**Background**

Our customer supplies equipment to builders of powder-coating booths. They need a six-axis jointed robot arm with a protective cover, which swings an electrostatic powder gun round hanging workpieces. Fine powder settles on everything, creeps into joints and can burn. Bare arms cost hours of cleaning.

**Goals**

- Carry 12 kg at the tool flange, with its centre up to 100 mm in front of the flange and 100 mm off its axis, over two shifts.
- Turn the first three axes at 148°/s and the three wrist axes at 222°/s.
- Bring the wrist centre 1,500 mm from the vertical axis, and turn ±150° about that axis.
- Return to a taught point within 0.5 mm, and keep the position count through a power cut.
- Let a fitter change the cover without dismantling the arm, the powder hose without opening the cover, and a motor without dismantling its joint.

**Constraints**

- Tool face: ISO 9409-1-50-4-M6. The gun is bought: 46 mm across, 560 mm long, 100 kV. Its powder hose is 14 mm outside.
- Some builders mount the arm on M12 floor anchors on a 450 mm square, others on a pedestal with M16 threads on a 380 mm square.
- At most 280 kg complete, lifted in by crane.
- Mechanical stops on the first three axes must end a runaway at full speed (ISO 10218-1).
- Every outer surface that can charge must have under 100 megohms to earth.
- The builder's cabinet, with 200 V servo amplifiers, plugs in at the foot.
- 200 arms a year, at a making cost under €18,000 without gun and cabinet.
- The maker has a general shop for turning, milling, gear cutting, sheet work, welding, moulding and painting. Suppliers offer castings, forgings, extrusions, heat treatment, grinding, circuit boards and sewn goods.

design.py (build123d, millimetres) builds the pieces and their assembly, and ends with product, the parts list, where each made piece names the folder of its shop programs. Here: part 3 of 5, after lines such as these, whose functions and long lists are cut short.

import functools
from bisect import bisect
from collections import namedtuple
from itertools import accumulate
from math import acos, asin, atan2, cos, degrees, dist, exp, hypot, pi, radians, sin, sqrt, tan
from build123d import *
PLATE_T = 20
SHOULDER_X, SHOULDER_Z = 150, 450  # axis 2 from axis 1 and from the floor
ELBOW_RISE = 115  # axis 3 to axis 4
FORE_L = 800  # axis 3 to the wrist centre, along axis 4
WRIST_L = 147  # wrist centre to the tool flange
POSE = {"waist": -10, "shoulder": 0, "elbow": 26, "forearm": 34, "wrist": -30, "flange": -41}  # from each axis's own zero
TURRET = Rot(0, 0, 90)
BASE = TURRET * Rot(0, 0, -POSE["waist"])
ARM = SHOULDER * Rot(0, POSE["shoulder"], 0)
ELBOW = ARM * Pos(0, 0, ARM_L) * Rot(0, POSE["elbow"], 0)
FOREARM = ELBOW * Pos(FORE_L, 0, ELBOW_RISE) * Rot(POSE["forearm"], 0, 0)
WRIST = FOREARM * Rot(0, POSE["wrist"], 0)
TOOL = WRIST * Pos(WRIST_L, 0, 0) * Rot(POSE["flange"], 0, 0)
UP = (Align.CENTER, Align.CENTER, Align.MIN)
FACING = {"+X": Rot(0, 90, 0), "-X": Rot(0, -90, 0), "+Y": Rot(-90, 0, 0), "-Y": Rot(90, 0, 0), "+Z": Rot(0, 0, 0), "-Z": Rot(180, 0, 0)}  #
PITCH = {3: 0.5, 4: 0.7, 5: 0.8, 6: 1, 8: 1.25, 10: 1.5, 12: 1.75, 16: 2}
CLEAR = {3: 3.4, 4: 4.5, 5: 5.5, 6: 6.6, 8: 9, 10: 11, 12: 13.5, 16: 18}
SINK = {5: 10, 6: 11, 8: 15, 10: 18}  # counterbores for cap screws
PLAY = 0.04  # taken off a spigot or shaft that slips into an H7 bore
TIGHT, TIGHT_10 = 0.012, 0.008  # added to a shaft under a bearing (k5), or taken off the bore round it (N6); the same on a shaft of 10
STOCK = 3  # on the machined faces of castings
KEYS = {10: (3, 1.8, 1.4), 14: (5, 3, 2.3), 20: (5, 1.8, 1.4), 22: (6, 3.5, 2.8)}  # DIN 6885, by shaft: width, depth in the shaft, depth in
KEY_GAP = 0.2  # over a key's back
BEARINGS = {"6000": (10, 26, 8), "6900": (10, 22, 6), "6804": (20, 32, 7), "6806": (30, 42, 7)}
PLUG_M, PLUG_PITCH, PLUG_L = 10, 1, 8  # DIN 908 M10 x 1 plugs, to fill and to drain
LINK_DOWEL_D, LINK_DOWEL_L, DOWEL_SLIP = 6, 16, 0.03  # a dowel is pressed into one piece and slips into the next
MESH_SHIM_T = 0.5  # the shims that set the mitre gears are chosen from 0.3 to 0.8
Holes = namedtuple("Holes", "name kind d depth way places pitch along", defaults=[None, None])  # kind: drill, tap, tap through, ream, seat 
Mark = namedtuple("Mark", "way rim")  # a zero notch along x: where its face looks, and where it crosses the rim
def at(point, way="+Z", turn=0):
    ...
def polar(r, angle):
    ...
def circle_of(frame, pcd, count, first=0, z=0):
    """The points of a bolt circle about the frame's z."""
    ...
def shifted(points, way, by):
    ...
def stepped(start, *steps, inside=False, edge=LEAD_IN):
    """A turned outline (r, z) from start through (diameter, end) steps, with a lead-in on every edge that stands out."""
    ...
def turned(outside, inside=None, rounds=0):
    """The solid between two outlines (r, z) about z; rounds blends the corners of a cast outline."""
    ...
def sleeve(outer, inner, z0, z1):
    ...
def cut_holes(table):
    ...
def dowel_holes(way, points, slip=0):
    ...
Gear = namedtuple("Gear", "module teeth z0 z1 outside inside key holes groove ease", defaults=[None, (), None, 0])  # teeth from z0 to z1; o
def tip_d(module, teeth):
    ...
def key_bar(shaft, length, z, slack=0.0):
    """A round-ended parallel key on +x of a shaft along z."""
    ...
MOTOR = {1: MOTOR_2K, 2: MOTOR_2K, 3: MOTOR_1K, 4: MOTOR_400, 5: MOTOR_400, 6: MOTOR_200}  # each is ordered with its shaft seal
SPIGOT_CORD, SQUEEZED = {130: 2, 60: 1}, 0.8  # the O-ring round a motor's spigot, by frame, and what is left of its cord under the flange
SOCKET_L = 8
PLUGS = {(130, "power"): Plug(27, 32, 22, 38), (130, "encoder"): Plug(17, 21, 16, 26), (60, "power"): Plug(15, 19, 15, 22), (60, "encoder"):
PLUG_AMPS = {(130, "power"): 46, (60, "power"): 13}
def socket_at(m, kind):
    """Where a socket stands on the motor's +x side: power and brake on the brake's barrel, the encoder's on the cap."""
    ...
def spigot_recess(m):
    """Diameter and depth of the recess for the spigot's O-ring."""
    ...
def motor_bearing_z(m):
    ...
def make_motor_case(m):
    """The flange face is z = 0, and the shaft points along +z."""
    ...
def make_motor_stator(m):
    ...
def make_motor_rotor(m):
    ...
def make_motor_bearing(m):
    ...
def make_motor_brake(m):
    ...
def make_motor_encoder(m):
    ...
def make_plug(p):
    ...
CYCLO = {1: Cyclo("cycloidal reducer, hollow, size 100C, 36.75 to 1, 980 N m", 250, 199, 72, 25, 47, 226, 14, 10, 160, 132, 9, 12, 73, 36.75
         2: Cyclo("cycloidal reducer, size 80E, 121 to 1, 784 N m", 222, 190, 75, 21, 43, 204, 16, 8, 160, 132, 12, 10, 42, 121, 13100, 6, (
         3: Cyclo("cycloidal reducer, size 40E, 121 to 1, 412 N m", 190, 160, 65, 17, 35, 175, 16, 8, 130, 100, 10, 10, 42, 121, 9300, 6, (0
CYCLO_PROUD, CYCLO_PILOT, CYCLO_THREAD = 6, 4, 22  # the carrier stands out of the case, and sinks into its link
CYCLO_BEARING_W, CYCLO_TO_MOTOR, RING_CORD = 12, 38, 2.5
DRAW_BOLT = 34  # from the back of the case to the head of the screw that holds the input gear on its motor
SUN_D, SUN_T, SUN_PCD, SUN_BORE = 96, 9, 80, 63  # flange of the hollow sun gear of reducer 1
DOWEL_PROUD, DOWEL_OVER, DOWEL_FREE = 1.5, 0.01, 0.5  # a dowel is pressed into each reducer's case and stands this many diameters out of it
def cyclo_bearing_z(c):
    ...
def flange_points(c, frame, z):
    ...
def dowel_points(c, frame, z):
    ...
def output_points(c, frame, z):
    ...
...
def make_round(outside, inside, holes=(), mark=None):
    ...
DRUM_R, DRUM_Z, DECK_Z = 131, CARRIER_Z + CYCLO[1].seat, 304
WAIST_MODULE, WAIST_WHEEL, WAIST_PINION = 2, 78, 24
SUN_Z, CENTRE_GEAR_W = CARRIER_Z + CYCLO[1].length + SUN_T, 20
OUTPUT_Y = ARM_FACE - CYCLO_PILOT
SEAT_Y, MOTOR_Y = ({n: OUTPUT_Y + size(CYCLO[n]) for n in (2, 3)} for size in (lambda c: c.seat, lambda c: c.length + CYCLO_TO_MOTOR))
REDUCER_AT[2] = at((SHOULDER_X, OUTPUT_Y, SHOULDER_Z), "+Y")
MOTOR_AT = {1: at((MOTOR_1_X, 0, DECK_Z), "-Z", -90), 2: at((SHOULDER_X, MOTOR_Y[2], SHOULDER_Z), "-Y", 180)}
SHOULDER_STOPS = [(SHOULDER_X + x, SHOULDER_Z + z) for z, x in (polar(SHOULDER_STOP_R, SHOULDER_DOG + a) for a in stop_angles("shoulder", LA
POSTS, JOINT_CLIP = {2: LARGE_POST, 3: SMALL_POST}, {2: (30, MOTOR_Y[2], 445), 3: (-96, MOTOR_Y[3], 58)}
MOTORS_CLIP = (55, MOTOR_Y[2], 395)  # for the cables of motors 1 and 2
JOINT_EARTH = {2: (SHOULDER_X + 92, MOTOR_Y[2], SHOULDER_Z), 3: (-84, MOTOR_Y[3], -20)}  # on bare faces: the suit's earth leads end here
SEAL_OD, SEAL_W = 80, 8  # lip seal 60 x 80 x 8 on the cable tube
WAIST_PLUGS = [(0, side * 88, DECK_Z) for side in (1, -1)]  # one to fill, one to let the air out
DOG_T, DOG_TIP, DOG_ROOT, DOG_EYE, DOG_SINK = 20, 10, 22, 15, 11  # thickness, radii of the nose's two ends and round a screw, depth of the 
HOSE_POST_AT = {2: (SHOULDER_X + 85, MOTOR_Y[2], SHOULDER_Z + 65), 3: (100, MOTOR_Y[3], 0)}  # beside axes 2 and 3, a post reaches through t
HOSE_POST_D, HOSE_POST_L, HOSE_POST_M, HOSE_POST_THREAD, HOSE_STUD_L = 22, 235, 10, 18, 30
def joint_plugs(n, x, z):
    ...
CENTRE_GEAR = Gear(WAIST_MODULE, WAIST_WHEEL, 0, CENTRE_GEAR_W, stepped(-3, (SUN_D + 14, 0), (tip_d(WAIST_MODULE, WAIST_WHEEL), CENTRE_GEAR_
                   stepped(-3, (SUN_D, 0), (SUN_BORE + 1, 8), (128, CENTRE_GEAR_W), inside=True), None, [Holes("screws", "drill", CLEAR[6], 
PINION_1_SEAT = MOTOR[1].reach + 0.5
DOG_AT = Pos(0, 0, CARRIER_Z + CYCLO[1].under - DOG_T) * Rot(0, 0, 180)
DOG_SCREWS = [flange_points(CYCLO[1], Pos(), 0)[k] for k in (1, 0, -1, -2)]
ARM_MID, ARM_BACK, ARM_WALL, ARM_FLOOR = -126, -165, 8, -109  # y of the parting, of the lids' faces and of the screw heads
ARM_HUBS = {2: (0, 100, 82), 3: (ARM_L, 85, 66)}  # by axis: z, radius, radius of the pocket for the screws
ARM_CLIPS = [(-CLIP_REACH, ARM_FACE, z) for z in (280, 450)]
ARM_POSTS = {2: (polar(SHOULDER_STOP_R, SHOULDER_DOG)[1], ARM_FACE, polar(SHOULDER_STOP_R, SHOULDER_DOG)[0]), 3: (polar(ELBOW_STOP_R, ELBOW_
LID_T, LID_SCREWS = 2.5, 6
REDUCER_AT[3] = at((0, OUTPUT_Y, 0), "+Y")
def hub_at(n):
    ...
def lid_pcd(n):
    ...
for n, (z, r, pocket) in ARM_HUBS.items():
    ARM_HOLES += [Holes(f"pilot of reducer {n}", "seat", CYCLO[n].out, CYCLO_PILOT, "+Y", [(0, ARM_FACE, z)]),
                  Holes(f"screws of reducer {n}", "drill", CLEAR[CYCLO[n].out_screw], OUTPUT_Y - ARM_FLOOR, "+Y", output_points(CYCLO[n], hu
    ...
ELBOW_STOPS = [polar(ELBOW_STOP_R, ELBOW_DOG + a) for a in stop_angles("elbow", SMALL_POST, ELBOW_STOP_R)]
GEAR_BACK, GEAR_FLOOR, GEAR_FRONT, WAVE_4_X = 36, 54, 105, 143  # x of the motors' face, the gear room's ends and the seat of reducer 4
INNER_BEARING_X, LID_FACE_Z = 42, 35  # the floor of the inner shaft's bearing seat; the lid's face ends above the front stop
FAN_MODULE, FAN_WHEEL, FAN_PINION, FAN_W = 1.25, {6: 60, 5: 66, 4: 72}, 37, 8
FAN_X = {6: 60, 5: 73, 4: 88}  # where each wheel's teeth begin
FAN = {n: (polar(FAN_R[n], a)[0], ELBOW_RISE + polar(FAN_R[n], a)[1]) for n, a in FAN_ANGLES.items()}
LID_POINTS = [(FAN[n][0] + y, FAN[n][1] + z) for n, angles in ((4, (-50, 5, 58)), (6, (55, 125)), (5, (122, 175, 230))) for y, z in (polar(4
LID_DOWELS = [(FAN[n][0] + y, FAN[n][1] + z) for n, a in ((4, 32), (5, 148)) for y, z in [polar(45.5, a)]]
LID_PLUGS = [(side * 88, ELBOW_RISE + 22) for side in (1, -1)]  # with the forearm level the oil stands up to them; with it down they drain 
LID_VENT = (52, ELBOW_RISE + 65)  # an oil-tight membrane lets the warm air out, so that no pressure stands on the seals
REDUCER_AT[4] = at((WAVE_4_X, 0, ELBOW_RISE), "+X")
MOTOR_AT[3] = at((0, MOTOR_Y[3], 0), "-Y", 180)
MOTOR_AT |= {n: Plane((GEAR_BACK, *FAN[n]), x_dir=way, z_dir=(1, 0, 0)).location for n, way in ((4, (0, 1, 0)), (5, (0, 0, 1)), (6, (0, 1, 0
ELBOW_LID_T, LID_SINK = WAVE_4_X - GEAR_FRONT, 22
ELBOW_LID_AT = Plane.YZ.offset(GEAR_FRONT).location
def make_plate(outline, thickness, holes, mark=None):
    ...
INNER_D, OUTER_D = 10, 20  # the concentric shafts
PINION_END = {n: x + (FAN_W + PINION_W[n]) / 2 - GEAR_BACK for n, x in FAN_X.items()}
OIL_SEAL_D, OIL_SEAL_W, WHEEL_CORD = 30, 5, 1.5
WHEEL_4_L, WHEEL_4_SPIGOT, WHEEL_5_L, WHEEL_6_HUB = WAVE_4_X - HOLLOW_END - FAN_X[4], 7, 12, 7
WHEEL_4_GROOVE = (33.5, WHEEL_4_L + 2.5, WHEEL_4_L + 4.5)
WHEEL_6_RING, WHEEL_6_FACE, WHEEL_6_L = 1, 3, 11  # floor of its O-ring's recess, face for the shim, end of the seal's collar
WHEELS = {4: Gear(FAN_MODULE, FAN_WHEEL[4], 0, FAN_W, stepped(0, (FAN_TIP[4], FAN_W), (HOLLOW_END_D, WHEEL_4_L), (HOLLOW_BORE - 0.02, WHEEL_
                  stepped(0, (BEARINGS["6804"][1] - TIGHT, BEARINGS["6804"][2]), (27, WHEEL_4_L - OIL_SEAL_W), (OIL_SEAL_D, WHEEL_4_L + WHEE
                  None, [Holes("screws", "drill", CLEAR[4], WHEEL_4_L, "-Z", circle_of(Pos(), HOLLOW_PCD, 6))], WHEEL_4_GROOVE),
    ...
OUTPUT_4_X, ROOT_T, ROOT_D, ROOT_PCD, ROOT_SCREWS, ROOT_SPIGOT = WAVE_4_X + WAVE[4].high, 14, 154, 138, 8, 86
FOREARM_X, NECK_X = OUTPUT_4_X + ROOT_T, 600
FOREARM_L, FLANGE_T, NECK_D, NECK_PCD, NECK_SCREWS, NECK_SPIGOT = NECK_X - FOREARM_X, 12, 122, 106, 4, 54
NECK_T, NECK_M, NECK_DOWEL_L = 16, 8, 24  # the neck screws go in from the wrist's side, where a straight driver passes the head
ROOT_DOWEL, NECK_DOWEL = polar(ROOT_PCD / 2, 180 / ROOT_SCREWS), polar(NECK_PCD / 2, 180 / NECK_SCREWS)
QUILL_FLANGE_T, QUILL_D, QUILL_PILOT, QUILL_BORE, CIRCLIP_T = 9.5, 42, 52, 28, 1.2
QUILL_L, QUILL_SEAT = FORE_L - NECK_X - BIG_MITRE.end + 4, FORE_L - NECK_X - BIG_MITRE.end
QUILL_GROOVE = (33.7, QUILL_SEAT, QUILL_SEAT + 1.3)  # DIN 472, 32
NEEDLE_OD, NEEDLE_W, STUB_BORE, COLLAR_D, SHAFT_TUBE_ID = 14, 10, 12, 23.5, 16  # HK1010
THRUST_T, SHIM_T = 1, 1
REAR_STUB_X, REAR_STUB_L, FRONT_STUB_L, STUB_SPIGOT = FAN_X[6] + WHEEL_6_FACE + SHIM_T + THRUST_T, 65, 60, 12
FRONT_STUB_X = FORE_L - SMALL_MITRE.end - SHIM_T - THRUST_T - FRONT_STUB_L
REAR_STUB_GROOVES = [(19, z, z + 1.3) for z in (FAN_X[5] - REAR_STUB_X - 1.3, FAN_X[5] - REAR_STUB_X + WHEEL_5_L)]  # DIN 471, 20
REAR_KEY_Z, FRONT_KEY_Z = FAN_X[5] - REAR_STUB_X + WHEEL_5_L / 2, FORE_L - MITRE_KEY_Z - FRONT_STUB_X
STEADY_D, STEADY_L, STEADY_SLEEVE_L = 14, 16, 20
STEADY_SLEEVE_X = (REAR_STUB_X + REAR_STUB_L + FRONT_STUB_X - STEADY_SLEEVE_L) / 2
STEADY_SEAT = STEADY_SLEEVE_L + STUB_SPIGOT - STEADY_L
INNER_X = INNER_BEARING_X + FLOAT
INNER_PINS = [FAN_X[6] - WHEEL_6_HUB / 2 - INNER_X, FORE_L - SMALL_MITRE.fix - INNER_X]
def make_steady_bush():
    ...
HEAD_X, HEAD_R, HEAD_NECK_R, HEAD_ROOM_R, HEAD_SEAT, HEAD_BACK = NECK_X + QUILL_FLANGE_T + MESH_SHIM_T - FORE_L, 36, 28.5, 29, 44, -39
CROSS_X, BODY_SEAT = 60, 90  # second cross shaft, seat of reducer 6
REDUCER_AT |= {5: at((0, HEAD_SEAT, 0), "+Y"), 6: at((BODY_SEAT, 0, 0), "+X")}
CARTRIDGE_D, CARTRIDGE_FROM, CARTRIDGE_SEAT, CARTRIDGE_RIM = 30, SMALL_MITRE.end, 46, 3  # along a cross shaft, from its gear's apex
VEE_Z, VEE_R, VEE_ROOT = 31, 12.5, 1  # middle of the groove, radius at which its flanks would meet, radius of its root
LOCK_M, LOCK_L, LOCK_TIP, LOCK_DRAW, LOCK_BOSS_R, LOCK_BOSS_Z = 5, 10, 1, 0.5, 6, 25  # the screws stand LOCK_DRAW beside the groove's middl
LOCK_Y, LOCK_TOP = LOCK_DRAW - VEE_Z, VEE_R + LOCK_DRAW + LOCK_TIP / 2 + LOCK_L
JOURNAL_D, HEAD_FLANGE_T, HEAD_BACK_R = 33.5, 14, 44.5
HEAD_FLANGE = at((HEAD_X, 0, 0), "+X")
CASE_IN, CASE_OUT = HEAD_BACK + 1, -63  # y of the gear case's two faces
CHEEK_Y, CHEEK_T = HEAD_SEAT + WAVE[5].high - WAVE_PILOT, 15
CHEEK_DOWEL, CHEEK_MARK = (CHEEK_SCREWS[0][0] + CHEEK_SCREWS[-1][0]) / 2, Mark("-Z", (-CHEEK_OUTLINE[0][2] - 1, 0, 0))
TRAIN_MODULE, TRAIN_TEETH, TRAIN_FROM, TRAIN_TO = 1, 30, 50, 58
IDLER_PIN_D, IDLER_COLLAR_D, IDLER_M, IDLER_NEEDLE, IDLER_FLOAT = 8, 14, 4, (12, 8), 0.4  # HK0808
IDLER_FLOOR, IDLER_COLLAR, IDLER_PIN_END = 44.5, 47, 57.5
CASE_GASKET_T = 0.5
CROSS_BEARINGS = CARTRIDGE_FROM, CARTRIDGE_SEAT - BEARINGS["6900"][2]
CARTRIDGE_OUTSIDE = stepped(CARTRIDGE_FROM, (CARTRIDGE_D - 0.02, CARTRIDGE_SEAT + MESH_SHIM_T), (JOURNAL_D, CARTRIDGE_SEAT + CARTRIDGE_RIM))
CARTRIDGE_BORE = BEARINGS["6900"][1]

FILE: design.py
CARTRIDGE_INSIDE = stepped(CARTRIDGE_FROM, (CARTRIDGE_BORE, CROSS_BEARINGS[0] + BEARINGS["6900"][2]), (19, CROSS_BEARINGS[1]), (CARTRIDGE_BORE, CARTRIDGE_SEAT + CARTRIDGE_RIM), inside=True, edge=0.3)
PULLER_GROOVE = (25, CARTRIDGE_SEAT, CARTRIDGE_SEAT + 1.3)  # an expanding puller draws the cartridge by it
CROSS_END, CROSS_KEY_L, CROSS_KEY_Z = TRAIN_TO - 0.4, 8, 52
CROSS_OUTSIDE = stepped(SMALL_MITRE.front + 0.5, (INNER_D - 0.02, CARTRIDGE_FROM), (INNER_D + TIGHT_10, CROSS_BEARINGS[0] + BEARINGS["6900"][2]), (13, CROSS_BEARINGS[1]), (INNER_D + TIGHT_10, CARTRIDGE_SEAT), (INNER_D - 0.02, CROSS_END))
CROSS_HOLES = [Holes("end screw", "tap", 4, 8, "+Z", [(0, 0, CROSS_END)]), Holes("spring pin", "drill", PIN_D, INNER_D, "+X", [(INNER_D / 2, 0, SMALL_MITRE.fix)])]
TRAIN_TIP = tip_d(TRAIN_MODULE, TRAIN_TEETH)
TRAIN_GEAR = Gear(TRAIN_MODULE, TRAIN_TEETH, TRAIN_FROM, TRAIN_TO, stepped(CARTRIDGE_SEAT, (15, TRAIN_FROM), (TRAIN_TIP, TRAIN_TO), edge=0.3), stepped(CARTRIDGE_SEAT, (INNER_D, TRAIN_TO), inside=True, edge=0.3), INNER_D)
IDLER_ENDS = IDLER_COLLAR + THRUST_T + IDLER_FLOAT / 2, IDLER_PIN_END - THRUST_T - IDLER_FLOAT / 2  # it runs between two thrust rings
IDLER_PIN_OUTSIDE = stepped(IDLER_FLOOR, (IDLER_COLLAR_D - 0.02, IDLER_COLLAR), (IDLER_PIN_D, IDLER_PIN_END), edge=0.3)
IDLER = Gear(TRAIN_MODULE, TRAIN_TEETH, TRAIN_FROM, IDLER_ENDS[1], stepped(IDLER_ENDS[0], (17, TRAIN_FROM), (TRAIN_TIP, IDLER_ENDS[1]), edge=0.3), stepped(IDLER_ENDS[0], (IDLER_NEEDLE[0], IDLER_ENDS[1]), inside=True, edge=0.3))


def make_cartridge():
    with BuildPart() as cartridge:
        add(turned(CARTRIDGE_OUTSIDE, CARTRIDGE_INSIDE))
        add(sleeve(PULLER_GROOVE[0], 0, *PULLER_GROOVE[1:]), mode=Mode.SUBTRACT)
        with BuildSketch(Plane.XZ) as vee:
            Polygon((VEE_R, VEE_Z), (VEE_R + 4, VEE_Z - 4), (VEE_R + 4, VEE_Z + 4), align=None)
            fillet(vee.vertices().sort_by(Axis.X)[0], VEE_ROOT)
        revolve(axis=Axis.Z, mode=Mode.SUBTRACT)
    return cartridge.part


def make_cross_shaft():
    with BuildPart() as shaft:
        add(make_round(CROSS_OUTSIDE, None, CROSS_HOLES))
        add(key_bar(INNER_D, CROSS_KEY_L, CROSS_KEY_Z), mode=Mode.SUBTRACT)
    return shaft.part


def make_idler_pin():
    return make_round(IDLER_PIN_OUTSIDE, [(CLEAR[IDLER_M] / 2, IDLER_FLOOR), (CLEAR[IDLER_M] / 2, IDLER_PIN_END)])


# Tool flange to ISO 9409-1-50-4-M6; its face is z = 0.
FLANGE_D, FLANGE_PCD, FLANGE_PILOT, FLANGE_PILOT_L = 63, 50, 31.5, 12  # the pilot keeps the standard's depth free over the screw heads on its floor
FLANGE_L = WRIST_L - BODY_SEAT - WAVE[6].high
FLANGE_OUTSIDE = stepped(-FLANGE_L - WAVE_PILOT, (FLANGE_D, 0))
FLANGE_MARK = Mark("-Z", (-FLANGE_D / 2, 0, -FLANGE_L - WAVE_PILOT))
FLANGE_INSIDE = stepped(-FLANGE_L - WAVE_PILOT, (WAVE[6].out, -FLANGE_L), (10, -FLANGE_PILOT_L), (FLANGE_PILOT, 0), inside=True)
FLANGE_HOLES = [Holes("tool screws", "tap", 6, 9, "+Z", circle_of(Pos(), FLANGE_PCD, 4, 45)), Holes("dowel", "ream", 6, 7, "+Z", [(FLANGE_PCD / 2, 0, 0)]),
                Holes("screws of reducer 6", "drill", CLEAR[5], FLANGE_L - FLANGE_PILOT_L, "+Z", output_points(WAVE[6], Pos(), -FLANGE_PILOT_L))]


# ---------------------------------------------------------------- Gun and bracket (on the tool flange: x out of it, the gun points down z)
GUN_X, GUN_D, GUN_BORE = 85, 46, 10
GUN_ENDS = {"rear": (108, 244), "body": (30, 108), "barrel": (-185, 30), "nut": (-268, -185), "nozzle": (-300, -268)}
GUN_SCREWS, GUN_SIDE_Z = (140, 116), -60
CASCADE_X, CASCADE_D, CASCADE_ENDS = 13, 10, (-125, 20)  # the potted high-voltage multiplier, under 5 of the barrel's wall
ADAPTER_T, ADAPTER_SINK, ADAPTER_PILOT = 48, 35.5, 4
ADAPTER_OUTLINE = [(0, 0, 36), (-84, 14, 12), (-84, -14, 12)]
CRADLE_T, CRADLE_W, CRADLE_ENDS, SADDLE_W, SADDLE_X = GUN_X - GUN_D / 2 - ADAPTER_T, 44, (-80, 162), 62, 92
SADDLES, CRADLE_CORNER = [(-80, -42), (104, 162)], 8
CRADLE_SCREWS, CRADLE_DOWELS = [(-z, 0) for z in (50, 80)], [(-z, 0) for z in (0, 65)]
ADAPTER_HOLES = [Holes("counterbores", "recess", SINK[6], ADAPTER_SINK, "+Z", circle_of(Pos(), FLANGE_PCD, 4, 45, ADAPTER_T)),
                 Holes("flange screws", "drill", CLEAR[6], ADAPTER_T - ADAPTER_SINK, "+Z", circle_of(Pos(), FLANGE_PCD, 4, 45, ADAPTER_T - ADAPTER_SINK)),
                 Holes("cradle screws", "tap", 6, 16, "+Z", [(*p, ADAPTER_T) for p in CRADLE_SCREWS]), dowel_holes("+Z", [(*p, ADAPTER_T) for p in CRADLE_DOWELS]),
                 Holes("dowel", "ream", 6.03, 7, "-Z", [(FLANGE_PCD / 2, 0, 0)])]
CRADLE_HOLES = [Holes("counterbores", "recess", SINK[6], 7, "+Z", [(*p, CRADLE_T) for p in CRADLE_SCREWS]),
                Holes("adapter screws", "drill", CLEAR[6], CRADLE_T - 7, "+Z", [(*p, CRADLE_T - 7) for p in CRADLE_SCREWS]),
                Holes("gun screws", "drill", CLEAR[6], CRADLE_T, "+Z", [(-z, 0, CRADLE_T) for z in GUN_SCREWS]), dowel_holes("-Z", [(*p, 0) for p in CRADLE_DOWELS], DOWEL_SLIP)]
CRADLE_SIDE_HOLES = [Holes("side screw", "drill", CLEAR[5], (SADDLE_W - GUN_D) / 2, way, [(-GUN_SIDE_Z, side * SADDLE_W / 2, GUN_X - ADAPTER_T)]) for way, side in (("+Y", 1), ("-Y", -1))]
CRADLE_EARTH = (-128, SADDLE_W / 2 - EARTH_SINK, 8)  # the earth lead has its own thread in the cradle, in a spot face that is kept free of paint
CRADLE_EARTH_HOLES = [Holes("spot face for the earth lead", "recess", EARTH_FACE, EARTH_SINK, "+Y", shifted([CRADLE_EARTH], "+Y", EARTH_SINK)), Holes("earth screw", "tap", 5, 11, "+Y", [CRADLE_EARTH])]
CONDUIT_D, CONDUIT_BORE = 36, 31
# Two clips on the adapter's far flank hold the lines and the mouth of the conduit, so that no pull reaches the gun
LINES_X, LINES_Y, SPACER_D, SPACER_L, CONDUIT_STRAIGHT = 11, 58.5, 12, 10, (70, 45)
TOOL_CLIPS = {d: (-z, LINES_Y - d / 2 - CLIP_T - SPACER_L, LINES_X + clip_reach(d)) for d, z in ((CLIP_D, 0), (CONDUIT_D, 55))}
ADAPTER_HOLES += [Holes("spot faces for the clips", "recess", SPACER_D + 1, STOCK, "+Y", shifted(TOOL_CLIPS.values(), "+Y", STOCK)), *(Holes("clip", "tap", CLIP_M, 14, "+Y", [p]) for p in TOOL_CLIPS.values())]
CONDUIT_SOCKET_L, BEAD, BEAD_W, BEAD_Z = 20, 0.5, 2, GUN_ENDS["rear"][1] - 12  # a bead in the gun's socket snaps into a groove of the conduit
ARCH_R, ARCH_TURN = 42, 187  # the loop over the gun's rear: radius, and its heading about the gun
GUN_PORTS, GUN_PORT_L = {"hose": (0, 11, 9), "air": (11, 4, 2.5), "gun": (-11, 7, 5)}, 14  # hose barb, air nipple and cable socket under the conduit: y, diameter, bore


def make_adapter():
    with BuildPart() as adapter:
        add(make_plate(ADAPTER_OUTLINE, ADAPTER_T, ADAPTER_HOLES))
        add(turned(stepped(-ADAPTER_PILOT, (FLANGE_PILOT - PLAY, 1))))
    return adapter.part


def make_cradle():
    """It lies along -x, on the adapter's face z = 0."""
    with BuildPart() as cradle:
        with BuildSketch() as outline:
            for (z0, z1), width in [(CRADLE_ENDS, CRADLE_W), *((ends, SADDLE_W) for ends in SADDLES)]:
                with Locations((-(z0 + z1) / 2, 0)):
                    Rectangle(z1 - z0, width)
            fillet([v for v in outline.vertices() if abs(v.Y) < SADDLE_W / 2 - 1], CRADLE_CORNER)
        extrude(amount=SADDLE_X - ADAPTER_T)
        with Locations((-(SADDLES[0][1] + SADDLES[1][0]) / 2, 0, CRADLE_T)):
            Box(SADDLES[1][0] - SADDLES[0][1], 2 * SADDLE_W, 60, align=UP, mode=Mode.SUBTRACT)
        with Locations((0, 0, CRADLE_T)):
            Box(600, GUN_D + 0.1, 60, align=UP, mode=Mode.SUBTRACT)
        cut_holes(CRADLE_HOLES + CRADLE_SIDE_HOLES + CRADLE_EARTH_HOLES)
    return cradle.part


GUN_INSERTS = {"rear": [Holes("inserts", "drill", 6, 12, "-X", [(-GUN_D / 2, 0, z) for z in GUN_SCREWS])],
               "barrel": [Holes("insert", "drill", 5, 10, way, [(0, side * GUN_D / 2, GUN_SIDE_Z)]) for way, side in (("+Y", 1), ("-Y", -1))]}


def make_gun(section):
    """One section of the gun, about its own axis. The powder runs straight through all of them."""
    (z0, z1), r = GUN_ENDS[section], GUN_D / 2
    outside = {"barrel": [(20, z0), (20, z0 + 28), (r, z0 + 55), (r, z1)], "nut": [(18.5, z0), (20.5, z0 + 14), (20.5, z1)], "nozzle": [(9, z0), (15, z0 + 12), (18.5, z1)]}.get(section) or stepped(z0, (GUN_D, z1), edge=1)
    with BuildPart() as gun:
        add(turned(outside, [(GUN_BORE / 2, z0), (GUN_BORE / 2, z1)]))
        if section == "barrel":
            add(Pos(CASCADE_X, 0) * sleeve(CASCADE_D, 0, CASCADE_ENDS[0], z1), mode=Mode.SUBTRACT)
        if section == "rear":
            bore = CONDUIT_D / 2 + 0.02
            add(turned([(bore, z1 - CONDUIT_SOCKET_L), (bore, BEAD_Z), (bore - BEAD, BEAD_Z), (bore - BEAD, BEAD_Z + BEAD), (bore, BEAD_Z + BEAD_W), (bore, z1)]), mode=Mode.SUBTRACT)
            for y, d, way in GUN_PORTS.values():
                add(Pos(0, y, z1 - CONDUIT_SOCKET_L) * turned([(d / 2, 0), (d / 2, GUN_PORT_L - 4), (d / 2 + 0.4, GUN_PORT_L - 4), (d / 2 - 0.3, GUN_PORT_L)], [(way / 2, 0), (way / 2, GUN_PORT_L)]))
        cut_holes(GUN_INSERTS.get(section, []))
    return gun.part


def make_electrode():
    """The electrode's holder stands across the channel; the pale deflector sits on its tip."""
    tip = GUN_ENDS["nozzle"][0]
    with BuildPart() as electrode:
        add(turned([(0.5, tip - 16), (8, tip - 10), (8, tip - 8), (2, tip - 1), (2, tip + 28)]))
        with Locations((0, 0, tip + 20)):
            Box(GUN_BORE - 0.1, 1.5, 14)
    return electrode.part


def conduit_path():
    """Points and headings of the black loop, from the gun's rear to its mouth behind the wrist."""
    top, out = Vector(GUN_X, 0, GUN_ENDS["rear"][1] + 2), Vector(*polar(ARCH_R, ARCH_TURN))
    return [(top - Vector(0, 0, CONDUIT_SOCKET_L + 2), (0, 0, 1)), (top, (0, 0, 1)), (top + out + Vector(0, 0, ARCH_R), tuple(out.normalized())), (top + out * 2, (0, 0, -1)),
            (Vector(1, 20, 155), (0.05, 0.6, -1)), *((Vector(LINES_X, LINES_Y, z), (0, 0, -1)) for z in CONDUIT_STRAIGHT)]

def make_conduit():
    (a, up), (b, _), (c, _), (d, down), (e, lean), (f, out), (g, _) = conduit_path()
    with BuildPart() as conduit:
        with BuildLine() as path:
            Line(a, b)
            ThreePointArc(b, c, d)
            Spline(d, e, f, tangents=[down, lean, out])
            Line(f, g)
        with BuildSketch(Plane(a, z_dir=up)):
            Circle(CONDUIT_D / 2)
            Circle(CONDUIT_BORE / 2, mode=Mode.SUBTRACT)
        sweep(path=path.wire())
        add(Pos(GUN_X, 0) * sleeve(CONDUIT_D + 1, CONDUIT_D - 2 * BEAD, BEAD_Z - 0.1, BEAD_Z + BEAD_W + 0.1), mode=Mode.SUBTRACT)
    return conduit.part


# ---------------------------------------------------------------- Where the drive trains lie
def meshed(driver, driver_teeth, frame, teeth):
    """The frame, turned about its z so that its gear meshes with the driver's."""
    contact = (driver.position + frame.position) / 2 + driver.z_axis.direction + frame.z_axis.direction
    angles = [degrees(atan2(p.Y, p.X)) for p in ((f.inverse() * Pos(contact)).position for f in (driver, frame))]
    ahead = [f.z_axis.direction.cross(contact - f.position) for f in (driver, frame)]
    phase = angles[0] * driver_teeth / 360 * (1 if ahead[0].dot(ahead[1]) > 0 else -1)
    return frame * Rot(0, 0, (angles[1] + (0.5 - phase) * 360 / teeth) % (360 / teeth))


def shafts(x):
    """On axis 4, x from axis 3, with z forward."""
    return ELBOW * at((x, 0, ELBOW_RISE), "+X")


def rolled(x):
    return shafts(x) * Rot(0, 0, POSE["forearm"])


CASES = {1: TURRET, 2: TURRET, 3: ELBOW, 4: ELBOW, 5: FOREARM, 6: WRIST}  # the link that holds each reducer's case
HOUSING = {n: link * REDUCER_AT[n] for n, link in CASES.items()}
OUTPUT = {1: BASE * REDUCER_AT[1], 2: ARM * hub_at(2), 3: ARM * hub_at(3), 4: rolled(WAVE_4_X), 5: WRIST * REDUCER_AT[5], 6: TOOL * at((BODY_SEAT - WRIST_L, 0, 0), "+X")}
MOUNT = {n: (TURRET if n < 3 else ELBOW) * MOTOR_AT[n] for n in MOTOR}
CENTRE_GEAR_AT = TURRET * Pos(0, 0, SUN_Z)
ROTOR = {1: meshed(CENTRE_GEAR_AT, WAIST_WHEEL, MOUNT[1], WAIST_PINION), **{n: HOUSING[n] * at((0, 0, CYCLO[n].length + CYCLO_TO_MOTOR), "-Z") for n in (2, 3)},
         **{n: meshed(shafts(FAN_X[n]), FAN_WHEEL[n], MOUNT[n], FAN_PINION) for n in FAN}}
SHAFT_MITRES = shafts(FORE_L) * FACING["-Z"]  # both lie behind the wrist centre
MITRE_5 = meshed(SHAFT_MITRES, BIG_MITRE.teeth, FOREARM * FACING["+Y"], BIG_MITRE.teeth)
CARTRIDGES = [FOREARM * FACING["-Y"], WRIST * at((CROSS_X, 0, 0), "-Y")]
IDLER_PIN_AT = WRIST * at((CROSS_X / 2, 0, 0), "-Y")
CROSS = [meshed(SHAFT_MITRES, SMALL_MITRE.teeth, CARTRIDGES[0], SMALL_MITRE.teeth)]
IDLER_AT = meshed(CROSS[0], TRAIN_TEETH, IDLER_PIN_AT, TRAIN_TEETH)
CROSS += [meshed(IDLER_AT, TRAIN_TEETH, CARTRIDGES[1], TRAIN_TEETH)]
MITRE_6 = meshed(CROSS[1], SMALL_MITRE.teeth, WRIST * at((CROSS_X, 0, 0), "+X"), SMALL_MITRE.teeth)
INPUT = {1: HOUSING[1], 2: HOUSING[2], 3: HOUSING[3], 4: HOUSING[4], 5: MITRE_5 * Pos(0, 0, HEAD_SEAT), 6: MITRE_6 * Pos(0, 0, BODY_SEAT - CROSS_X)}
PANEL, ELBOW_LID, CHEEK = BASE * PANEL_AT, ELBOW * ELBOW_LID_AT, WRIST * at((0, CHEEK_Y, 0), "+Y")
CASE_LID = WRIST * at((0, CASE_OUT - CASE_GASKET_T, 0), "-Y")
ARM_LIDS = {n: ARM * at((0, ARM_BACK, z), "-Y") for n, (z, _, _) in ARM_HUBS.items()}
FLANGE, CRADLE, GUN = TOOL * FACING["+X"], TOOL * at((ADAPTER_T, 0, 0), "+X"), TOOL * Pos(GUN_X, 0, 0)
COVER = BASE * COVER_AT
BOARD = COVER * at((0, 0, -STANDOFF_L), "-Z")
STOP_PIN, DOG = BASE * Pos(WAIST_STOP_R, 0, WAIST_STOP_Z), TURRET * DOG_AT
GUARDS = [BASE * at((0, 0, GUARD_Z), "+Z", turn) for turn in (0, 180)]
HOSE_POSTS = [("turret", TURRET * at(HOSE_POST_AT[2], "+Y", 45)), ("elbow", ELBOW * at(HOSE_POST_AT[3], "+Y", -90))]
ANGLE = BASE * ANGLE_AT
LARGE_STOPS = [*(("turret", TURRET * at((x, SEAT_Y[2], z), "-Y")) for x, z in SHOULDER_STOPS), ("arm", ARM * at(ARM_POSTS[2], "+Y"))]
SMALL_STOPS = [*(("elbow", ELBOW * at((x, SEAT_Y[3], z), "-Y")) for x, z in ELBOW_STOPS), ("arm", ARM * at(ARM_POSTS[3], "+Y"))]
CLIPS = [("turret", TURRET * at(JOINT_CLIP[2], "+Y", 180)), *(("arm", ARM * at(p, "+Y")) for p in ARM_CLIPS), ("elbow", ELBOW * at(JOINT_CLIP[3], "+Y", 180)), ("turret", TURRET * at(MOTORS_CLIP, "+Y", 180)),
         *(("base", BASE * at(BASE_CLIP, "-Z", turn) * Pos(0, 0, z)) for turn, z in ((90, 0), (-90, CLIP_T)))]  # the last two share a screw
TERMINALS = {"stud": ("base", BASE * at(EARTH_STUD, "+Z", -90) * Pos(0, 0, SERRATED_T - EARTH_SINK)), "turret": ("turret", TURRET * at(JOINT_EARTH[2], "+Y")), "elbow": ("elbow", ELBOW * at(JOINT_EARTH[3], "+Y", 135)),
             "angle": ("base", ANGLE * at(ANGLE_EARTH, "+Y", -90)), "gun": ("flange", CRADLE * at(CRADLE_EARTH, "+Y") * Pos(0, 0, SERRATED_T))}
PLUG_TURN = {1: (60, 90), 2: (180, -90), 3: (-60, -60), 4: (40, 0), 5: (-40, 0), 6: (40, 0)}  # power, encoder: 0 leads the cable toward the motor's back
PLUG_AT = {(n, kind): MOUNT[n] * socket_at(MOTOR[n], kind) * Rot(0, 0, turn) for n in MOTOR for kind, turn in zip(("power", "encoder"), PLUG_TURN[n])}


# ---------------------------------------------------------------- Bought parts: what each is, its shape, and the body and place of every copy
Bought = namedtuple("Bought", "entry make sizes places")
BOUGHT = {}
WASHERS = {4: (16, 1.2), 5: (18, 2), 8: (28, 3)}  # outer diameter and thickness: a penny washer, and two to ISO 7094
HARD_WASHERS = {8: (16, 8.4, 1.6), 10: (20, 10.5, 2)}  # ISO 7089, 300 HV


def buy(name, sold_as, shape, places, finish="bright steel", material="steel", **more):
    """shape is a function and its sizes; standard parts need no material."""
    standard = sold_as.split()[0] in ("BEARING", "ORING") or sold_as.startswith("ISO")
    BOUGHT[name] = Bought({"bought": sold_as, "finish": finish, **({} if standard else {"material": material}), **more}, shape[0], shape[1:], places)


def fitted(name):
    part = BOUGHT[name]
    shape = part.make(*part.sizes)
    return [place * shape for _, place in part.places]


def on(body, frame, way, points):
    return [(body, frame * at(p, way)) for p in points]


def raised(places, by):
    return [(body, place * Pos(0, 0, by)) for body, place in places]


def threads(d, depth, way, points, pitch=None, male=False):
    """Threads that begin at these points and run in against way."""
    return [{"male": male, "d": d, "pitch": pitch or PITCH[d], "from": list(p), "to": list(q)} for p, q in zip(points, shifted(points, way, -depth))]


def screw(name, d, length, places, standard="ISO4762"):
    """Screws of the drives are class 12.9 and go in with thread locker."""
    buy(name, f"{standard} M{d}x{length}", (make_screw, standard, d, length), places, "blackened steel")


def washer(name, d, places):
    """Buys large washers, and returns the places of their screws."""
    outer, thick = WASHERS[d]
    buy(name, f"large washer M{d}, {outer} x {thick}", (sleeve, outer, CLEAR[d], 0, thick), places, "zinc steel")
    return raised(places, thick)


def hard_washer(name, d, places):
    """Buys the washers that spread a screw's preload on cast aluminium, and returns the places of their screws."""
    outer, bore, thick = HARD_WASHERS[d]
    buy(name, f"ISO7089 M{d}", (sleeve, outer, bore, 0, thick), places, "blackened steel")
    return raised(places, thick)


def o_rings(name, bore, cord, places):
    buy(name, f"ORING {bore:g}x{cord}", (make_o_ring, bore, cord), places, "black rubber")


def bearing(name, size, outer_places, inner_bodies):
    sold_as = {"6804": "ball bearing 6804-2RS, 20 x 32 x 7", "6806": "ball bearing 6806-2RS, 30 x 42 x 7"}.get(size, f"BEARING {size}")
    buy(f"{name} outer ring", sold_as, (make_bearing_ring, size, True), outer_places)
    buy(f"{name} inner ring", sold_as, (make_bearing_ring, size, False), [(body, place) for body, (_, place) in zip(inner_bodies, outer_places)])


def needle_bearing(name, bore, od, width, place, cup_body, shaft_body):
    sold_as = f"caged needle roller bearing, bore {bore}, {od} across, {width} wide"
    buy(f"{name} cup", sold_as, (make_needle_cup, bore, od, width), [(cup_body, place)])
    buy(f"{name} needles", sold_as, (sleeve, od - 1.06, bore, 0.7, width - 0.7), [(shaft_body, place)])


LINKS = {1: ("turret", "base"), 2: ("turret", "arm"), 3: ("elbow", "arm"), 4: ("elbow", "forearm"), 5: ("forearm", "wrist"), 6: ("wrist", "flange")}  # of each reducer: case, output
MOTOR_KINDS = {"Large motor": (1, 2), "Elbow motor": (3,), "Wrist motor": (4, 5), "Small motor": (6,)}
MOTOR_LINK = {n: "turret" if n < 3 else "elbow" for n in MOTOR}
for kind, axes in MOTOR_KINDS.items():
    m, fixed = MOTOR[axes[0]], [(MOTOR_LINK[n], MOUNT[n]) for n in axes]
    sockets = [t for k in ("power", "encoder") for t in threads(PLUGS[m.frame, k].thread, SOCKET_L, "+X", [tuple((socket_at(m, k) * Pos(0, 0, SOCKET_L)).position)], 1, True)]
    buy(f"{kind} case", m.name, (make_motor_case, m), fixed, "black paint", "aluminium", grams=round(0.28 * m.grams), threads=sockets)
    buy(f"{kind} stator", m.name, (make_motor_stator, m), fixed, "copper", grams=round(0.3 * m.grams))
    buy(f"{kind} rotor", m.name, (make_motor_rotor, m), [(f"rotor {n}", ROTOR[n]) for n in axes], grams=round(0.2 * m.grams), threads=threads(m.end_screw, 2.6 * m.end_screw, "+Z", [(0, 0, m.reach)]))
    buy(f"{kind} bearing", m.name, (make_motor_bearing, m), [(body, place * Pos(0, 0, z)) for body, place in fixed for z in motor_bearing_z(m)], grams=round(0.015 * m.grams))
    buy(f"{kind} brake", m.name, (make_motor_brake, m), fixed, "blackened steel", grams=round(0.17 * m.grams))
    buy(f"{kind} encoder", m.name, (make_motor_encoder, m), fixed, "green plastic", "plastic", grams=round(0.02 * m.grams))
for (frame, kind), p in PLUGS.items():
    buy(f"{'Large' if frame > 100 else 'Small'} {kind} plug", f"keyed angled {kind} plug M{p.thread}, {PLUG_AMPS.get((frame, kind), 2)} A, IP67", (make_plug, p), [(MOTOR_LINK[n], PLUG_AT[n, kind]) for n in MOTOR if MOTOR[n].frame == frame],
        "nickel", "zinc", threads=threads(p.thread, SOCKET_L, "-Z", [(0, 0, 0)], 1))
screw("Large motor screw", 8, 30, [place for n in (1, 2, 3) for place in on(MOTOR_LINK[n], MOUNT[n], "-Z", circle_of(Pos(), MOTOR[n].pcd, 4, 45, -MOTOR[n].flange))])
screw("Wrist motor screw", 5, 18, [place for n in (4, 5, 6) for place in on("elbow", MOUNT[n], "-Z", circle_of(Pos(), MOTOR[n].pcd, 4, 45, -MOTOR[n].flange))])
for name, axes in (("Large motor O-ring", (1, 2, 3)), ("Wrist motor O-ring", (4, 5, 6))):
    m = MOTOR[axes[0]]
    o_rings(name, m.spigot, SPIGOT_CORD[m.frame], raised([(MOTOR_LINK[n], MOUNT[n]) for n in axes], spigot_recess(m)[1] / 2))

for n, c in CYCLO.items():
    case, output = LINKS[n]
    buy(f"Reducer {n} case", c.name, (make_cyclo_case, c), [(case, HOUSING[n])], "blackened steel", grams=round(0.36 * c.grams))
    buy(f"Reducer {n} bearing", c.name, (make_cyclo_bearing, c), [(case, HOUSING[n] * Pos(0, 0, z)) for z in cyclo_bearing_z(c)], grams=round(0.03 * c.grams))
    buy(f"Reducer {n} output", c.name, (make_cyclo_carrier, c), [(output, OUTPUT[n])], grams=round(0.54 * c.grams), threads=threads(c.out_screw, CYCLO_THREAD, "-Z", output_points(c, Pos(), 0)))
    buy(f"Reducer {n} input", c.name, (make_cyclo_input, c), [("input 1" if n == 1 else f"rotor {n}", INPUT[n])], grams=round(0.04 * c.grams),
        threads=threads(6, SUN_T - 1, "+Z", circle_of(Pos(), SUN_PCD, 6, 0, c.length + SUN_T)) if n == 1 else [])
    o_rings(f"Reducer {n} O-ring", c.pilot - 4, RING_CORD, [(case, HOUSING[n] * Pos(0, 0, c.seat + 3.7))])
    ring = on(case, HOUSING[n], "-Z", flange_points(c, Pos(), c.under))
    screw(f"Reducer {n} flange screw", c.screw, 35 if n == 3 else 40, ring[:c.count // 2 - 2] + ring[c.count // 2 + 2:] if n == 1 else ring)
    heads = on(output, OUTPUT[n], "-Z", output_points(c, Pos(), -BASE_TOP_T if n == 1 else ARM_FLOOR - OUTPUT_Y))
    screw(f"Reducer {n} output screw", c.out_screw, 40, heads if n == 1 else hard_washer(f"Reducer {n} washer", c.out_screw, heads))
for n, w in WAVE.items():
    case, output = LINKS[n]
    buy(f"Reducer {n} case", w.name, (make_wave_housing, w), [(case, HOUSING[n])], "blackened steel", grams=round(0.55 * w.grams))
    buy(f"Reducer {n} output", w.name, (make_wave_output, w), [(output, OUTPUT[n])], grams=round(0.28 * w.grams), threads=threads(w.out_screw, WAVE_THREAD, "+Z", output_points(w, Pos(), w.high)))
    buy(f"Reducer {n} input", w.name, (make_wave_input, w), [(f"input {n}", INPUT[n])], grams=round(0.17 * w.grams), threads=threads(4, 7, "-Z", circle_of(Pos(), HOLLOW_PCD, 6, 0, -HOLLOW_END)) if n == 4 else [])
    screw(f"Reducer {n} flange screw", w.screw, 20 if n == 4 else 18, on(case, HOUSING[n], "+Z", flange_points(w, Pos(), w.flange)))
    screw(f"Reducer {n} output screw", w.out_screw, 16 if n == 4 else 12, on(output, OUTPUT[n], "+Z", output_points(w, Pos(), w.high + {4: ROOT_T - 6, 5: CHEEK_T - 6.5 - WAVE_PILOT, 6: FLANGE_L - FLANGE_PILOT_L}[n])))
CASE_DOWELS = {"Waist dowel": ({1: CYCLO[1]}, 60), "Reducer dowel": ({n: CYCLO[n] for n in (2, 3)}, 20), "Gearbox dowel": (WAVE, 12)}  # the reducers that each clocks, and its length
for name, (units, length) in CASE_DOWELS.items():
    d = min(c.dowel for c in units.values())
    buy(name, f"hardened dowel pin {d} m6 x {length}, steel, ISO 8734", (make_dowel, d + DOWEL_OVER, length),
        raised([place for n, c in units.items() for place in on(LINKS[n][0], HOUSING[n], "-Z" if n in CYCLO else "+Z", dowel_points(c, Pos(), c.seat if n in CYCLO else 0))], -DOWEL_PROUD * d))

# Base
buy("Base dowel", f"ISO2338 {DOWEL_D}x{DOWEL_L}", (make_dowel, DOWEL_D, DOWEL_L), on("base", BASE, "+Z", base_dowels(PLATE_T - DOWEL_L / 2)))
buy("Base washer", f"ISO7089 M{FOOT_M}", (sleeve, 30, 17, 0, 3), on("base", BASE, "+Z", feet(BASE_Z + FOOT_T - 2)), "blackened steel")
screw("Base screw", FOOT_M, 45, raised(BOUGHT["Base washer"].places, 3))
screw("Cable tube screw", 5, 14, on("base", BASE, "-Z", circle_of(Pos(), TUBE_PCD, 4, 45, TUBE_Z - TUBE_FLANGE_T)))
o_rings("Cable tube O-ring", TUBE_GROOVE[0], RING_CORD, [("base", BASE * Pos(0, 0, TUBE_Z + sum(TUBE_GROOVE[1:]) / 2))])
o_rings("Carrier O-ring", CARRIER_RING, RING_CORD, [("base", BASE * Pos(0, 0, CARRIER_Z - SQUEEZED * RING_CORD / 2))])
buy("Drain plug", "taper screw plug DIN906 M10x1, steel, hexagon socket 5", (make_screw, "ISO4026", PLUG_M, PLUG_L), on("base", BASE, "-X", [(DRAIN_X + 1, 0, DRAIN_Z)]), "zinc steel",
    threads=threads(PLUG_M, PLUG_L, "+Z", [(0, 0, 0)], PLUG_PITCH, True))
buy("Waist buffer", f"polyurethane sleeve {STOP_PIN_D} x {WAIST_BUFFER_D} x {WAIST_BUFFER_L}, 90 Shore A", (sleeve, WAIST_BUFFER_D, STOP_PIN_D, STOP_PIN_HIGH - WAIST_BUFFER_L, STOP_PIN_HIGH), [("base", STOP_PIN)], "yellow plastic", "polyurethane")
screw("Stop pin screw", STOP_PIN_M, 16, on("base", BASE, "+X", [(WAIST_STOP_R + STOP_PIN_GROOVE[0] / 2 + 16, 0, STOP_SCREW_Z)]), "ISO4026")
buy("Guard pillar", f"male-female hexagon standoff M{PILLAR_M} x {GUARD_Z - FOOT_FACE} + {PILLAR_STUD}, {PILLAR_FLATS} across flats, steel", (make_pillar, PILLAR_M, PILLAR_FLATS, GUARD_Z - FOOT_FACE, PILLAR_STUD),
    on("base", BASE, "+Z", on_feet(PILLAR_R, FOOT_FACE)), "zinc steel", threads=threads(PILLAR_M, PILLAR_STUD, "+Z", [(0, 0, 0)], male=True) + threads(PILLAR_M, PILLAR_STUD, "+Z", [(0, 0, GUARD_Z - FOOT_FACE)]))
screw("Guard screw", PILLAR_M, 10, on("base", BASE, "+Z", on_feet(PILLAR_R, GUARD_Z + GUARD_T)), "ISO7380")
screw("Connector plate screw", 5, 14, on("base", PANEL, "+Z", [(*p, PANEL_T) for p in PANEL_SCREWS]))
screw("Battery cover screw", 5, 14, on("base", COVER, "+Z", [(*p, PANEL_T) for p in COVER_SCREWS]))
LEAD_BUSH = COVER * Pos(*LEAD_WAY, -GASKET_T - POCKET_DEPTH)
buy("Lead grommet", f"push-in rubber cable bush for an {LEAD_WAY_D} mm hole", (turned, stepped(-8, (LEAD_WAY_D, 0), (LEAD_WAY_D + 4, 2)), [(1.6, -8), (1.6, 2)]), [("base", LEAD_BUSH)], "black rubber", "rubber NBR")
for name, s in SOCKETS.items():
    buy(name, s.sold_as, (make_socket, s), on("base", PANEL, "+Z", [(s.x, s.y, PANEL_T)]), "nickel", "aluminium")
    screw(f"{name} screw", s.screw, s.thick + PANEL_T, on("base", PANEL, "+Z", socket_screws(s, Pos(s.x, s.y), PANEL_T + s.thick)))
screw("Coupling angle screw", 6, 16, on("base", ANGLE, "+Z", [(*p, ANGLE_T) for p in ANGLE_SCREWS]))
for name, (x, thread, _) in INLETS.items():
    sold_as = {"Gun socket": "keyed panel socket M12, 5 poles, IP67", "Air bulkhead": "push-in bulkhead fitting M12", "Powder bulkhead": "smooth-bore bulkhead coupling M16 for powder hose"}[name]
    buy(name, sold_as, (make_inlet, name), on("base", ANGLE, "+Y", [(x, ANGLE_T, INLET_Z)]), "nickel", "brass", threads=threads(thread, INLET_L, "+Z", [(0, 0, 0)], 1, True))
    buy(f"{name} nut", f"thin panel nut M{thread}x1", (make_nut, thread, thread + 3, 3), on("base", ANGLE, "-Y", [(x, 0, INLET_Z)]), "nickel", "brass", threads=threads(thread, 3, "-Z", [(0, 0, 0)], 1))
screw("Earth stud", 5, 20, raised([TERMINALS["stud"]], 11), "ISO4026")
buy("Earth washer", "serrated lock washer DIN 6798 A 5.3", (sleeve, 10, 5.3, -SERRATED_T, 0), [TERMINALS[place] for place in ("stud", "gun")], "zinc steel", "spring steel")  # drawn without its teeth
buy("Earth terminal", "tinned ring lug for an M5 screw, crimped on its lead", (make_terminal,), list(TERMINALS.values()), "nickel", "copper")
buy("Earth nut", "ISO4032 M5", (make_nut, 5, 8, 4.7), raised([TERMINALS["stud"]], TERMINAL_T), "brass")
screw("Earth screw", 5, 10, raised([TERMINALS[place] for place in ("turret", "elbow", "angle", "gun")], TERMINAL_T))
buy("Standoff", f"brass pillar {STANDOFF_L} long, tapped M3 right through", (make_nut, 3, 5.5, STANDOFF_L), on("base", COVER, "-Z", [(*p, 0) for p in BOARD_HOLES]), "brass", "brass",
    threads=threads(3, STANDOFF_L, "-Z", [(0, 0, 0)]))
screw("Standoff screw", 3, 8, on("base", COVER, "+Z", [(*p, PANEL_T) for p in BOARD_HOLES]), "ISO7380")
screw("Board screw", 3, 5, on("base", BOARD, "+Z", [(*p, BOARD_T) for p in BOARD_HOLES]), "ISO7380")

# Axes 1 to 3
screw("Stop dog screw", CYCLO[1].screw, 50, on("turret", DOG, "-Z", shifted(DOG_SCREWS, "+Z", DOG_SINK)))
screw("Centre gear screw", 6, 14, on("input 1", CENTRE_GEAR_AT, "+Z", CENTRE_GEAR.holes[0].places))
screw("Input gear screw", 8, 35, [(f"rotor {n}", INPUT[n] * at((0, 0, CYCLO[n].length - DRAW_BOLT), "-Z")) for n in (2, 3)])
screw("Pinion 1 screw", 8, 20, washer("Pinion 1 washer", 8, [("rotor 1", ROTOR[1] * Pos(0, 0, PINION_1_SEAT))]), "ISO7380")
buy("Lip seal", f"rotary shaft seal {TUBE_OD} x {SEAL_OD} x {SEAL_W}, type A, fkm", (sleeve, SEAL_OD, TUBE_OD, 0, SEAL_W), [("turret", TURRET * Pos(0, 0, DECK_Z - SEAL_W))], "black rubber", "rubber FKM", grams=39)
PORTS = on("turret", TURRET, "+Z", WAIST_PLUGS) + on("turret", TURRET, "+Y", joint_plugs(2, SHOULDER_X, SHOULDER_Z)) + on("elbow", ELBOW, "+Y", joint_plugs(3, 0, 0)) + on("elbow", ELBOW_LID, "+Z", [(*p, ELBOW_LID_T) for p in LID_PLUGS])
VENT = on("elbow", ELBOW_LID, "+Z", [(*LID_VENT, ELBOW_LID_T)])
buy("Plug ring", "flat sealing ring DIN 7603 10 x 14 x 1, copper, for M10", (sleeve, 14, PLUG_M + 0.2, 0, 1), PORTS + VENT, "copper", "copper")
buy("Vent plug", "breather plug M10x1 with an oil-tight membrane, hexagon socket 5", (make_headed, PLUG_M, PLUG_L, 14, 6, 5), raised(VENT, 1), "brass", "brass", threads=threads(PLUG_M, PLUG_L, "+Z", [(0, 0, 0)], PLUG_PITCH, True))
buy("Grease plug", "screw plug DIN908 M10x1, steel, hexagon socket 5", (make_headed, PLUG_M, PLUG_L, 14, 3, 5), raised(PORTS, 1), "zinc steel", threads=threads(PLUG_M, PLUG_L, "+Z", [(0, 0, 0)], PLUG_PITCH, True))
for name, buffer, post, places in (("Stop post", "Buffer", LARGE_POST, LARGE_STOPS), ("Small stop post", "Small buffer", SMALL_POST, SMALL_STOPS)):
    buy(buffer, f"polyurethane sleeve {post.d} x {post.buffer} x {post.high}, 90 Shore A", (sleeve, post.buffer, post.d, 0, post.high), places, "yellow plastic", "polyurethane")
    screw(f"{name} screw", POST_M, post.screw, raised(places, post.high - POST_SINK))
buy("Harness clip", f"rubber-lined steel harness clip {CLIP_D} mm, M{CLIP_M}", (make_clip,), CLIPS, "black rubber", grams=18)
screw("Harness clip screw", CLIP_M, 12, raised(CLIPS[:-2], CLIP_T))
screw("Base clip screw", CLIP_M, 16, raised(CLIPS[-1:], CLIP_T))
buy("Hose post stud", f"threaded stud M{HOSE_POST_M} x {HOSE_STUD_L}, DIN 976, with thread locker", (make_dowel, HOSE_POST_M, HOSE_STUD_L), raised(HOSE_POSTS, -HOSE_STUD_L / 2), "zinc steel",
    threads=threads(HOSE_POST_M, HOSE_STUD_L, "-Z", [(0, 0, 0)], male=True))
screw("Arm lid screw", 5, 10, [place for n, lid in ARM_LIDS.items() for place in on("arm", lid, "+Z", circle_of(Pos(), lid_pcd(n), LID_SCREWS, 0, LID_T))], "ISO7380")

# Elbow and forearm
for n, length, place in zip((4, 5, 6), (40, 30, 16), washer("Pinion washer", 5, [(f"rotor {n}", ROTOR[n] * Pos(0, 0, PINION_END[n])) for n in (4, 5, 6)])):
    screw(f"Pinion {n} screw", 5, length, [place])
buy("Lid dowel", "ISO2338 6x16", (make_dowel, 6, 16), on("elbow", ELBOW_LID, "+Z", [(*p, -8) for p in LID_DOWELS]))
screw("Elbow lid screw", 6, 30, on("elbow", ELBOW_LID, "+Z", [(*p, ELBOW_LID_T - LID_SINK) for p in LID_POINTS]))
screw("Wheel 4 screw", 4, 22, on("input 4", shafts(FAN_X[4]), "-Z", WHEELS[4].holes[0].places))
screw("Root screw", 6, 25, on("forearm", rolled(FOREARM_X), "+Z", circle_of(Pos(), ROOT_PCD, ROOT_SCREWS, 0, FLANGE_T)))
screw("Neck screw", NECK_M, 40, hard_washer("Neck washer", NECK_M, on("forearm", FOREARM * HEAD_FLANGE, "+Z", circle_of(Pos(), NECK_PCD, NECK_SCREWS, 0, HEAD_FLANGE_T))))

buy("Neck dowel", f"ISO2338 {LINK_DOWEL_D}x{NECK_DOWEL_L}", (make_dowel, LINK_DOWEL_D, NECK_DOWEL_L), on("forearm", rolled(NECK_X), "+Z", [(*NECK_DOWEL, (QUILL_FLANGE_T - NECK_DOWEL_L) / 2)]))
LINK_DOWELS = {"Root flange": on("forearm", rolled(FOREARM_X), "+Z", [ROOT_DOWEL]), "Wrist body": on("wrist", CHEEK, "+Z", [(CHEEK_DOWEL, 0)]), "Gun adapter": on("flange", CRADLE, "+Z", CRADLE_DOWELS)}  # by the piece that holds them
buy("Link dowel", f"ISO2338 {LINK_DOWEL_D}x{LINK_DOWEL_L}", (make_dowel, LINK_DOWEL_D, LINK_DOWEL_L), raised(sum(LINK_DOWELS.values(), []), -LINK_DOWEL_L / 2))
bearing("Inner shaft bearing", "6000", [("elbow", shafts(INNER_BEARING_X))], ["inner shaft"])
bearing("Outer shaft bearing", "6804", [("input 4", shafts(FAN_X[4])), *(("forearm", shafts(NECK_X + QUILL_SEAT - k * BEARINGS["6804"][2])) for k in (2, 1))], ["outer shaft"] * 3)
needle_bearing("Inner shaft needle bearing", INNER_D, NEEDLE_OD, NEEDLE_W, shafts(FRONT_STUB_X + FRONT_STUB_L - NEEDLE_W), "outer shaft", "inner shaft")
buy("Shaft circlip", "retaining ring for a 20 shaft, 1.2 thick", (make_split_ring, 24.2, REAR_STUB_GROOVES[0][0], CIRCLIP_T), [("outer shaft", shafts(FAN_X[5] + x)) for x in (-CIRCLIP_T, WHEEL_5_L)], "blackened steel", "spring steel")
buy("Bore circlip", "spiral retaining ring without lugs for a 32 bore, 1.2 thick", (make_split_ring, QUILL_GROOVE[0], 27.3, CIRCLIP_T), [("forearm", shafts(NECK_X + QUILL_SEAT))], "blackened steel", "spring steel")
buy("Shim", "shim ring 10 x 16 x 1, steel, DIN 988", (sleeve, 16, INNER_D + 0.1, 0, SHIM_T), [("inner shaft", shafts(x)) for x in (FAN_X[6] + WHEEL_6_FACE, FORE_L - SMALL_MITRE.end - SHIM_T)])
SINTERED = "sintered bronze SINT-A50, oil-soaked"
buy("Thrust ring", "sintered bronze thrust washer 10 x 18 x 1", (sleeve, 18, INNER_D + 0.1, 0, THRUST_T), [("inner shaft", shafts(x)) for x in (REAR_STUB_X - THRUST_T, FRONT_STUB_X + FRONT_STUB_L)], "bronze", SINTERED)
buy("Steady bush", f"sintered bronze bush {INNER_D} x {STEADY_D} x {STEADY_L}", (make_steady_bush,), [("outer shaft", shafts(STEADY_SLEEVE_X + STEADY_SEAT))], "bronze", SINTERED, grams=8)
for name, body, x in (("Outer shaft seal", "input 4", FAN_X[4] + WHEEL_4_L), ("Inner shaft seal", "inner shaft", FAN_X[6] + WHEEL_6_L)):
    buy(name, f"rotary shaft seal {OUTER_D} x {OIL_SEAL_D} x {OIL_SEAL_W}, type A, fkm", (sleeve, OIL_SEAL_D, OUTER_D - 0.02, -OIL_SEAL_W, 0), [(body, shafts(x))], "black rubber", "rubber FKM")
o_rings("Wheel 4 O-ring", WHEEL_4_GROOVE[0], WHEEL_CORD, [("input 4", shafts(FAN_X[4] + sum(WHEEL_4_GROOVE[1:]) / 2))])
o_rings("Wheel 6 O-ring", INNER_D, WHEEL_CORD, [("inner shaft", shafts(FAN_X[6] + (WHEEL_6_RING + WHEEL_6_FACE) / 2))])
buy("Wheel 5 key", f"parallel key DIN6885 A 5 x 3 x {SHAFT_KEY_L}, steel C45", (key_bar, OUTER_D, SHAFT_KEY_L, REAR_KEY_Z), [("outer shaft", shafts(REAR_STUB_X))])
buy("Wheel 6 pin", "slotted spring pin ISO 8752 3 x 20, heavy duty", (sleeve, PIN_D, 1.8, -10, 10), [("inner shaft", shafts(INNER_X + INNER_PINS[0]) * FACING["+X"])], material="spring steel")

# Wrist
BIG_MITRES = [("outer shaft", SHAFT_MITRES), ("input 5", MITRE_5)]
SMALL_MITRES = [("inner shaft", SHAFT_MITRES), ("cross shaft 1", CROSS[0]), ("cross shaft 2", CROSS[1]), ("input 6", MITRE_6)]
CROSS_SHAFTS = SMALL_MITRES[1:3]
buy("Large mitre gear", BIG_MITRE.name, (make_mitre, BIG_MITRE), BIG_MITRES, threads=threads(SET_SCREW, (BIG_MITRE.hub - BIG_MITRE.bore) / 2, "+X", [(BIG_MITRE.hub / 2, 0, BIG_MITRE.fix)]))
buy("Small mitre gear", SMALL_MITRE.name, (make_mitre, SMALL_MITRE), SMALL_MITRES)
buy("Mitre key", f"parallel key DIN6885 A 5 x 3 x {SHAFT_KEY_L}, steel C45", (key_bar, OUTER_D, SHAFT_KEY_L, MITRE_KEY_Z), BIG_MITRES)
buy("Mitre shim", f"shim ring {OUTER_D} x 28 x {MESH_SHIM_T}, steel, DIN 988", (sleeve, 28, OUTER_D + 0.1, 0, MESH_SHIM_T), raised(BIG_MITRES[1:], BIG_MITRE.end))
buy("Cartridge shim", f"precision shim ring {CARTRIDGE_D} x {JOURNAL_D} x {MESH_SHIM_T}, steel", (sleeve, JOURNAL_D, CARTRIDGE_D + 0.1, 0, MESH_SHIM_T), raised(zip(("forearm", "wrist"), CARTRIDGES), CARTRIDGE_SEAT))
buy("Cartridge screw", f"cone-point set screw M{LOCK_M} x {LOCK_L}, ISO 4027, with thread locker", (make_cone_screw, LOCK_M, LOCK_L, LOCK_TIP),
    [(body, frame * at((x, LOCK_Y, 0), way) * Pos(0, 0, LOCK_TOP)) for body, frame, x in (("forearm", FOREARM, 0), ("wrist", WRIST, CROSS_X)) for way in ("+Z", "-Z")], "blackened steel",
    threads=threads(LOCK_M, LOCK_L, "+Z", [(0, 0, 0)], male=True))
screw("Mitre set screw", SET_SCREW, 4, [(body, place * at((OUTER_D / 2 + KEYS[OUTER_D][2] - KEY_GAP + 4, 0, BIG_MITRE.fix), "+X")) for body, place in BIG_MITRES], "ISO4026")
buy("Mitre pin", "slotted spring pin ISO 8752 3 x 16, heavy duty", (sleeve, PIN_D, 1.8, -8, 8), [(body, place * at((0, 0, SMALL_MITRE.fix), "+X")) for body, place in SMALL_MITRES], material="spring steel")
bearing("Cross shaft bearing", "6900", [(body, place * Pos(0, 0, z)) for body, place in zip(("forearm", "wrist"), CARTRIDGES) for z in CROSS_BEARINGS], [body for body, _ in CROSS_SHAFTS for _ in CROSS_BEARINGS])
bearing("Wrist bearing", "6806", [("wrist", CARTRIDGES[0] * Pos(0, 0, -HEAD_BACK))], ["forearm"])
needle_bearing("Idler needle bearing", IDLER_PIN_D, *IDLER_NEEDLE, IDLER_AT * Pos(0, 0, (sum(IDLER_ENDS) - IDLER_NEEDLE[1]) / 2), "idler", "wrist")
screw("Idler screw", IDLER_M, 20, washer("Idler washer", IDLER_M, [("wrist", IDLER_PIN_AT * Pos(0, 0, IDLER_PIN_END))]), "ISO7380")
buy("Idler thrust ring", f"sintered bronze thrust washer {IDLER_PIN_D} x 16 x 1", (sleeve, 16, IDLER_PIN_D + 0.1, 0, THRUST_T), on("wrist", IDLER_PIN_AT, "+Z", [(0, 0, z) for z in (IDLER_COLLAR, IDLER_PIN_END - THRUST_T)]), "bronze", SINTERED)
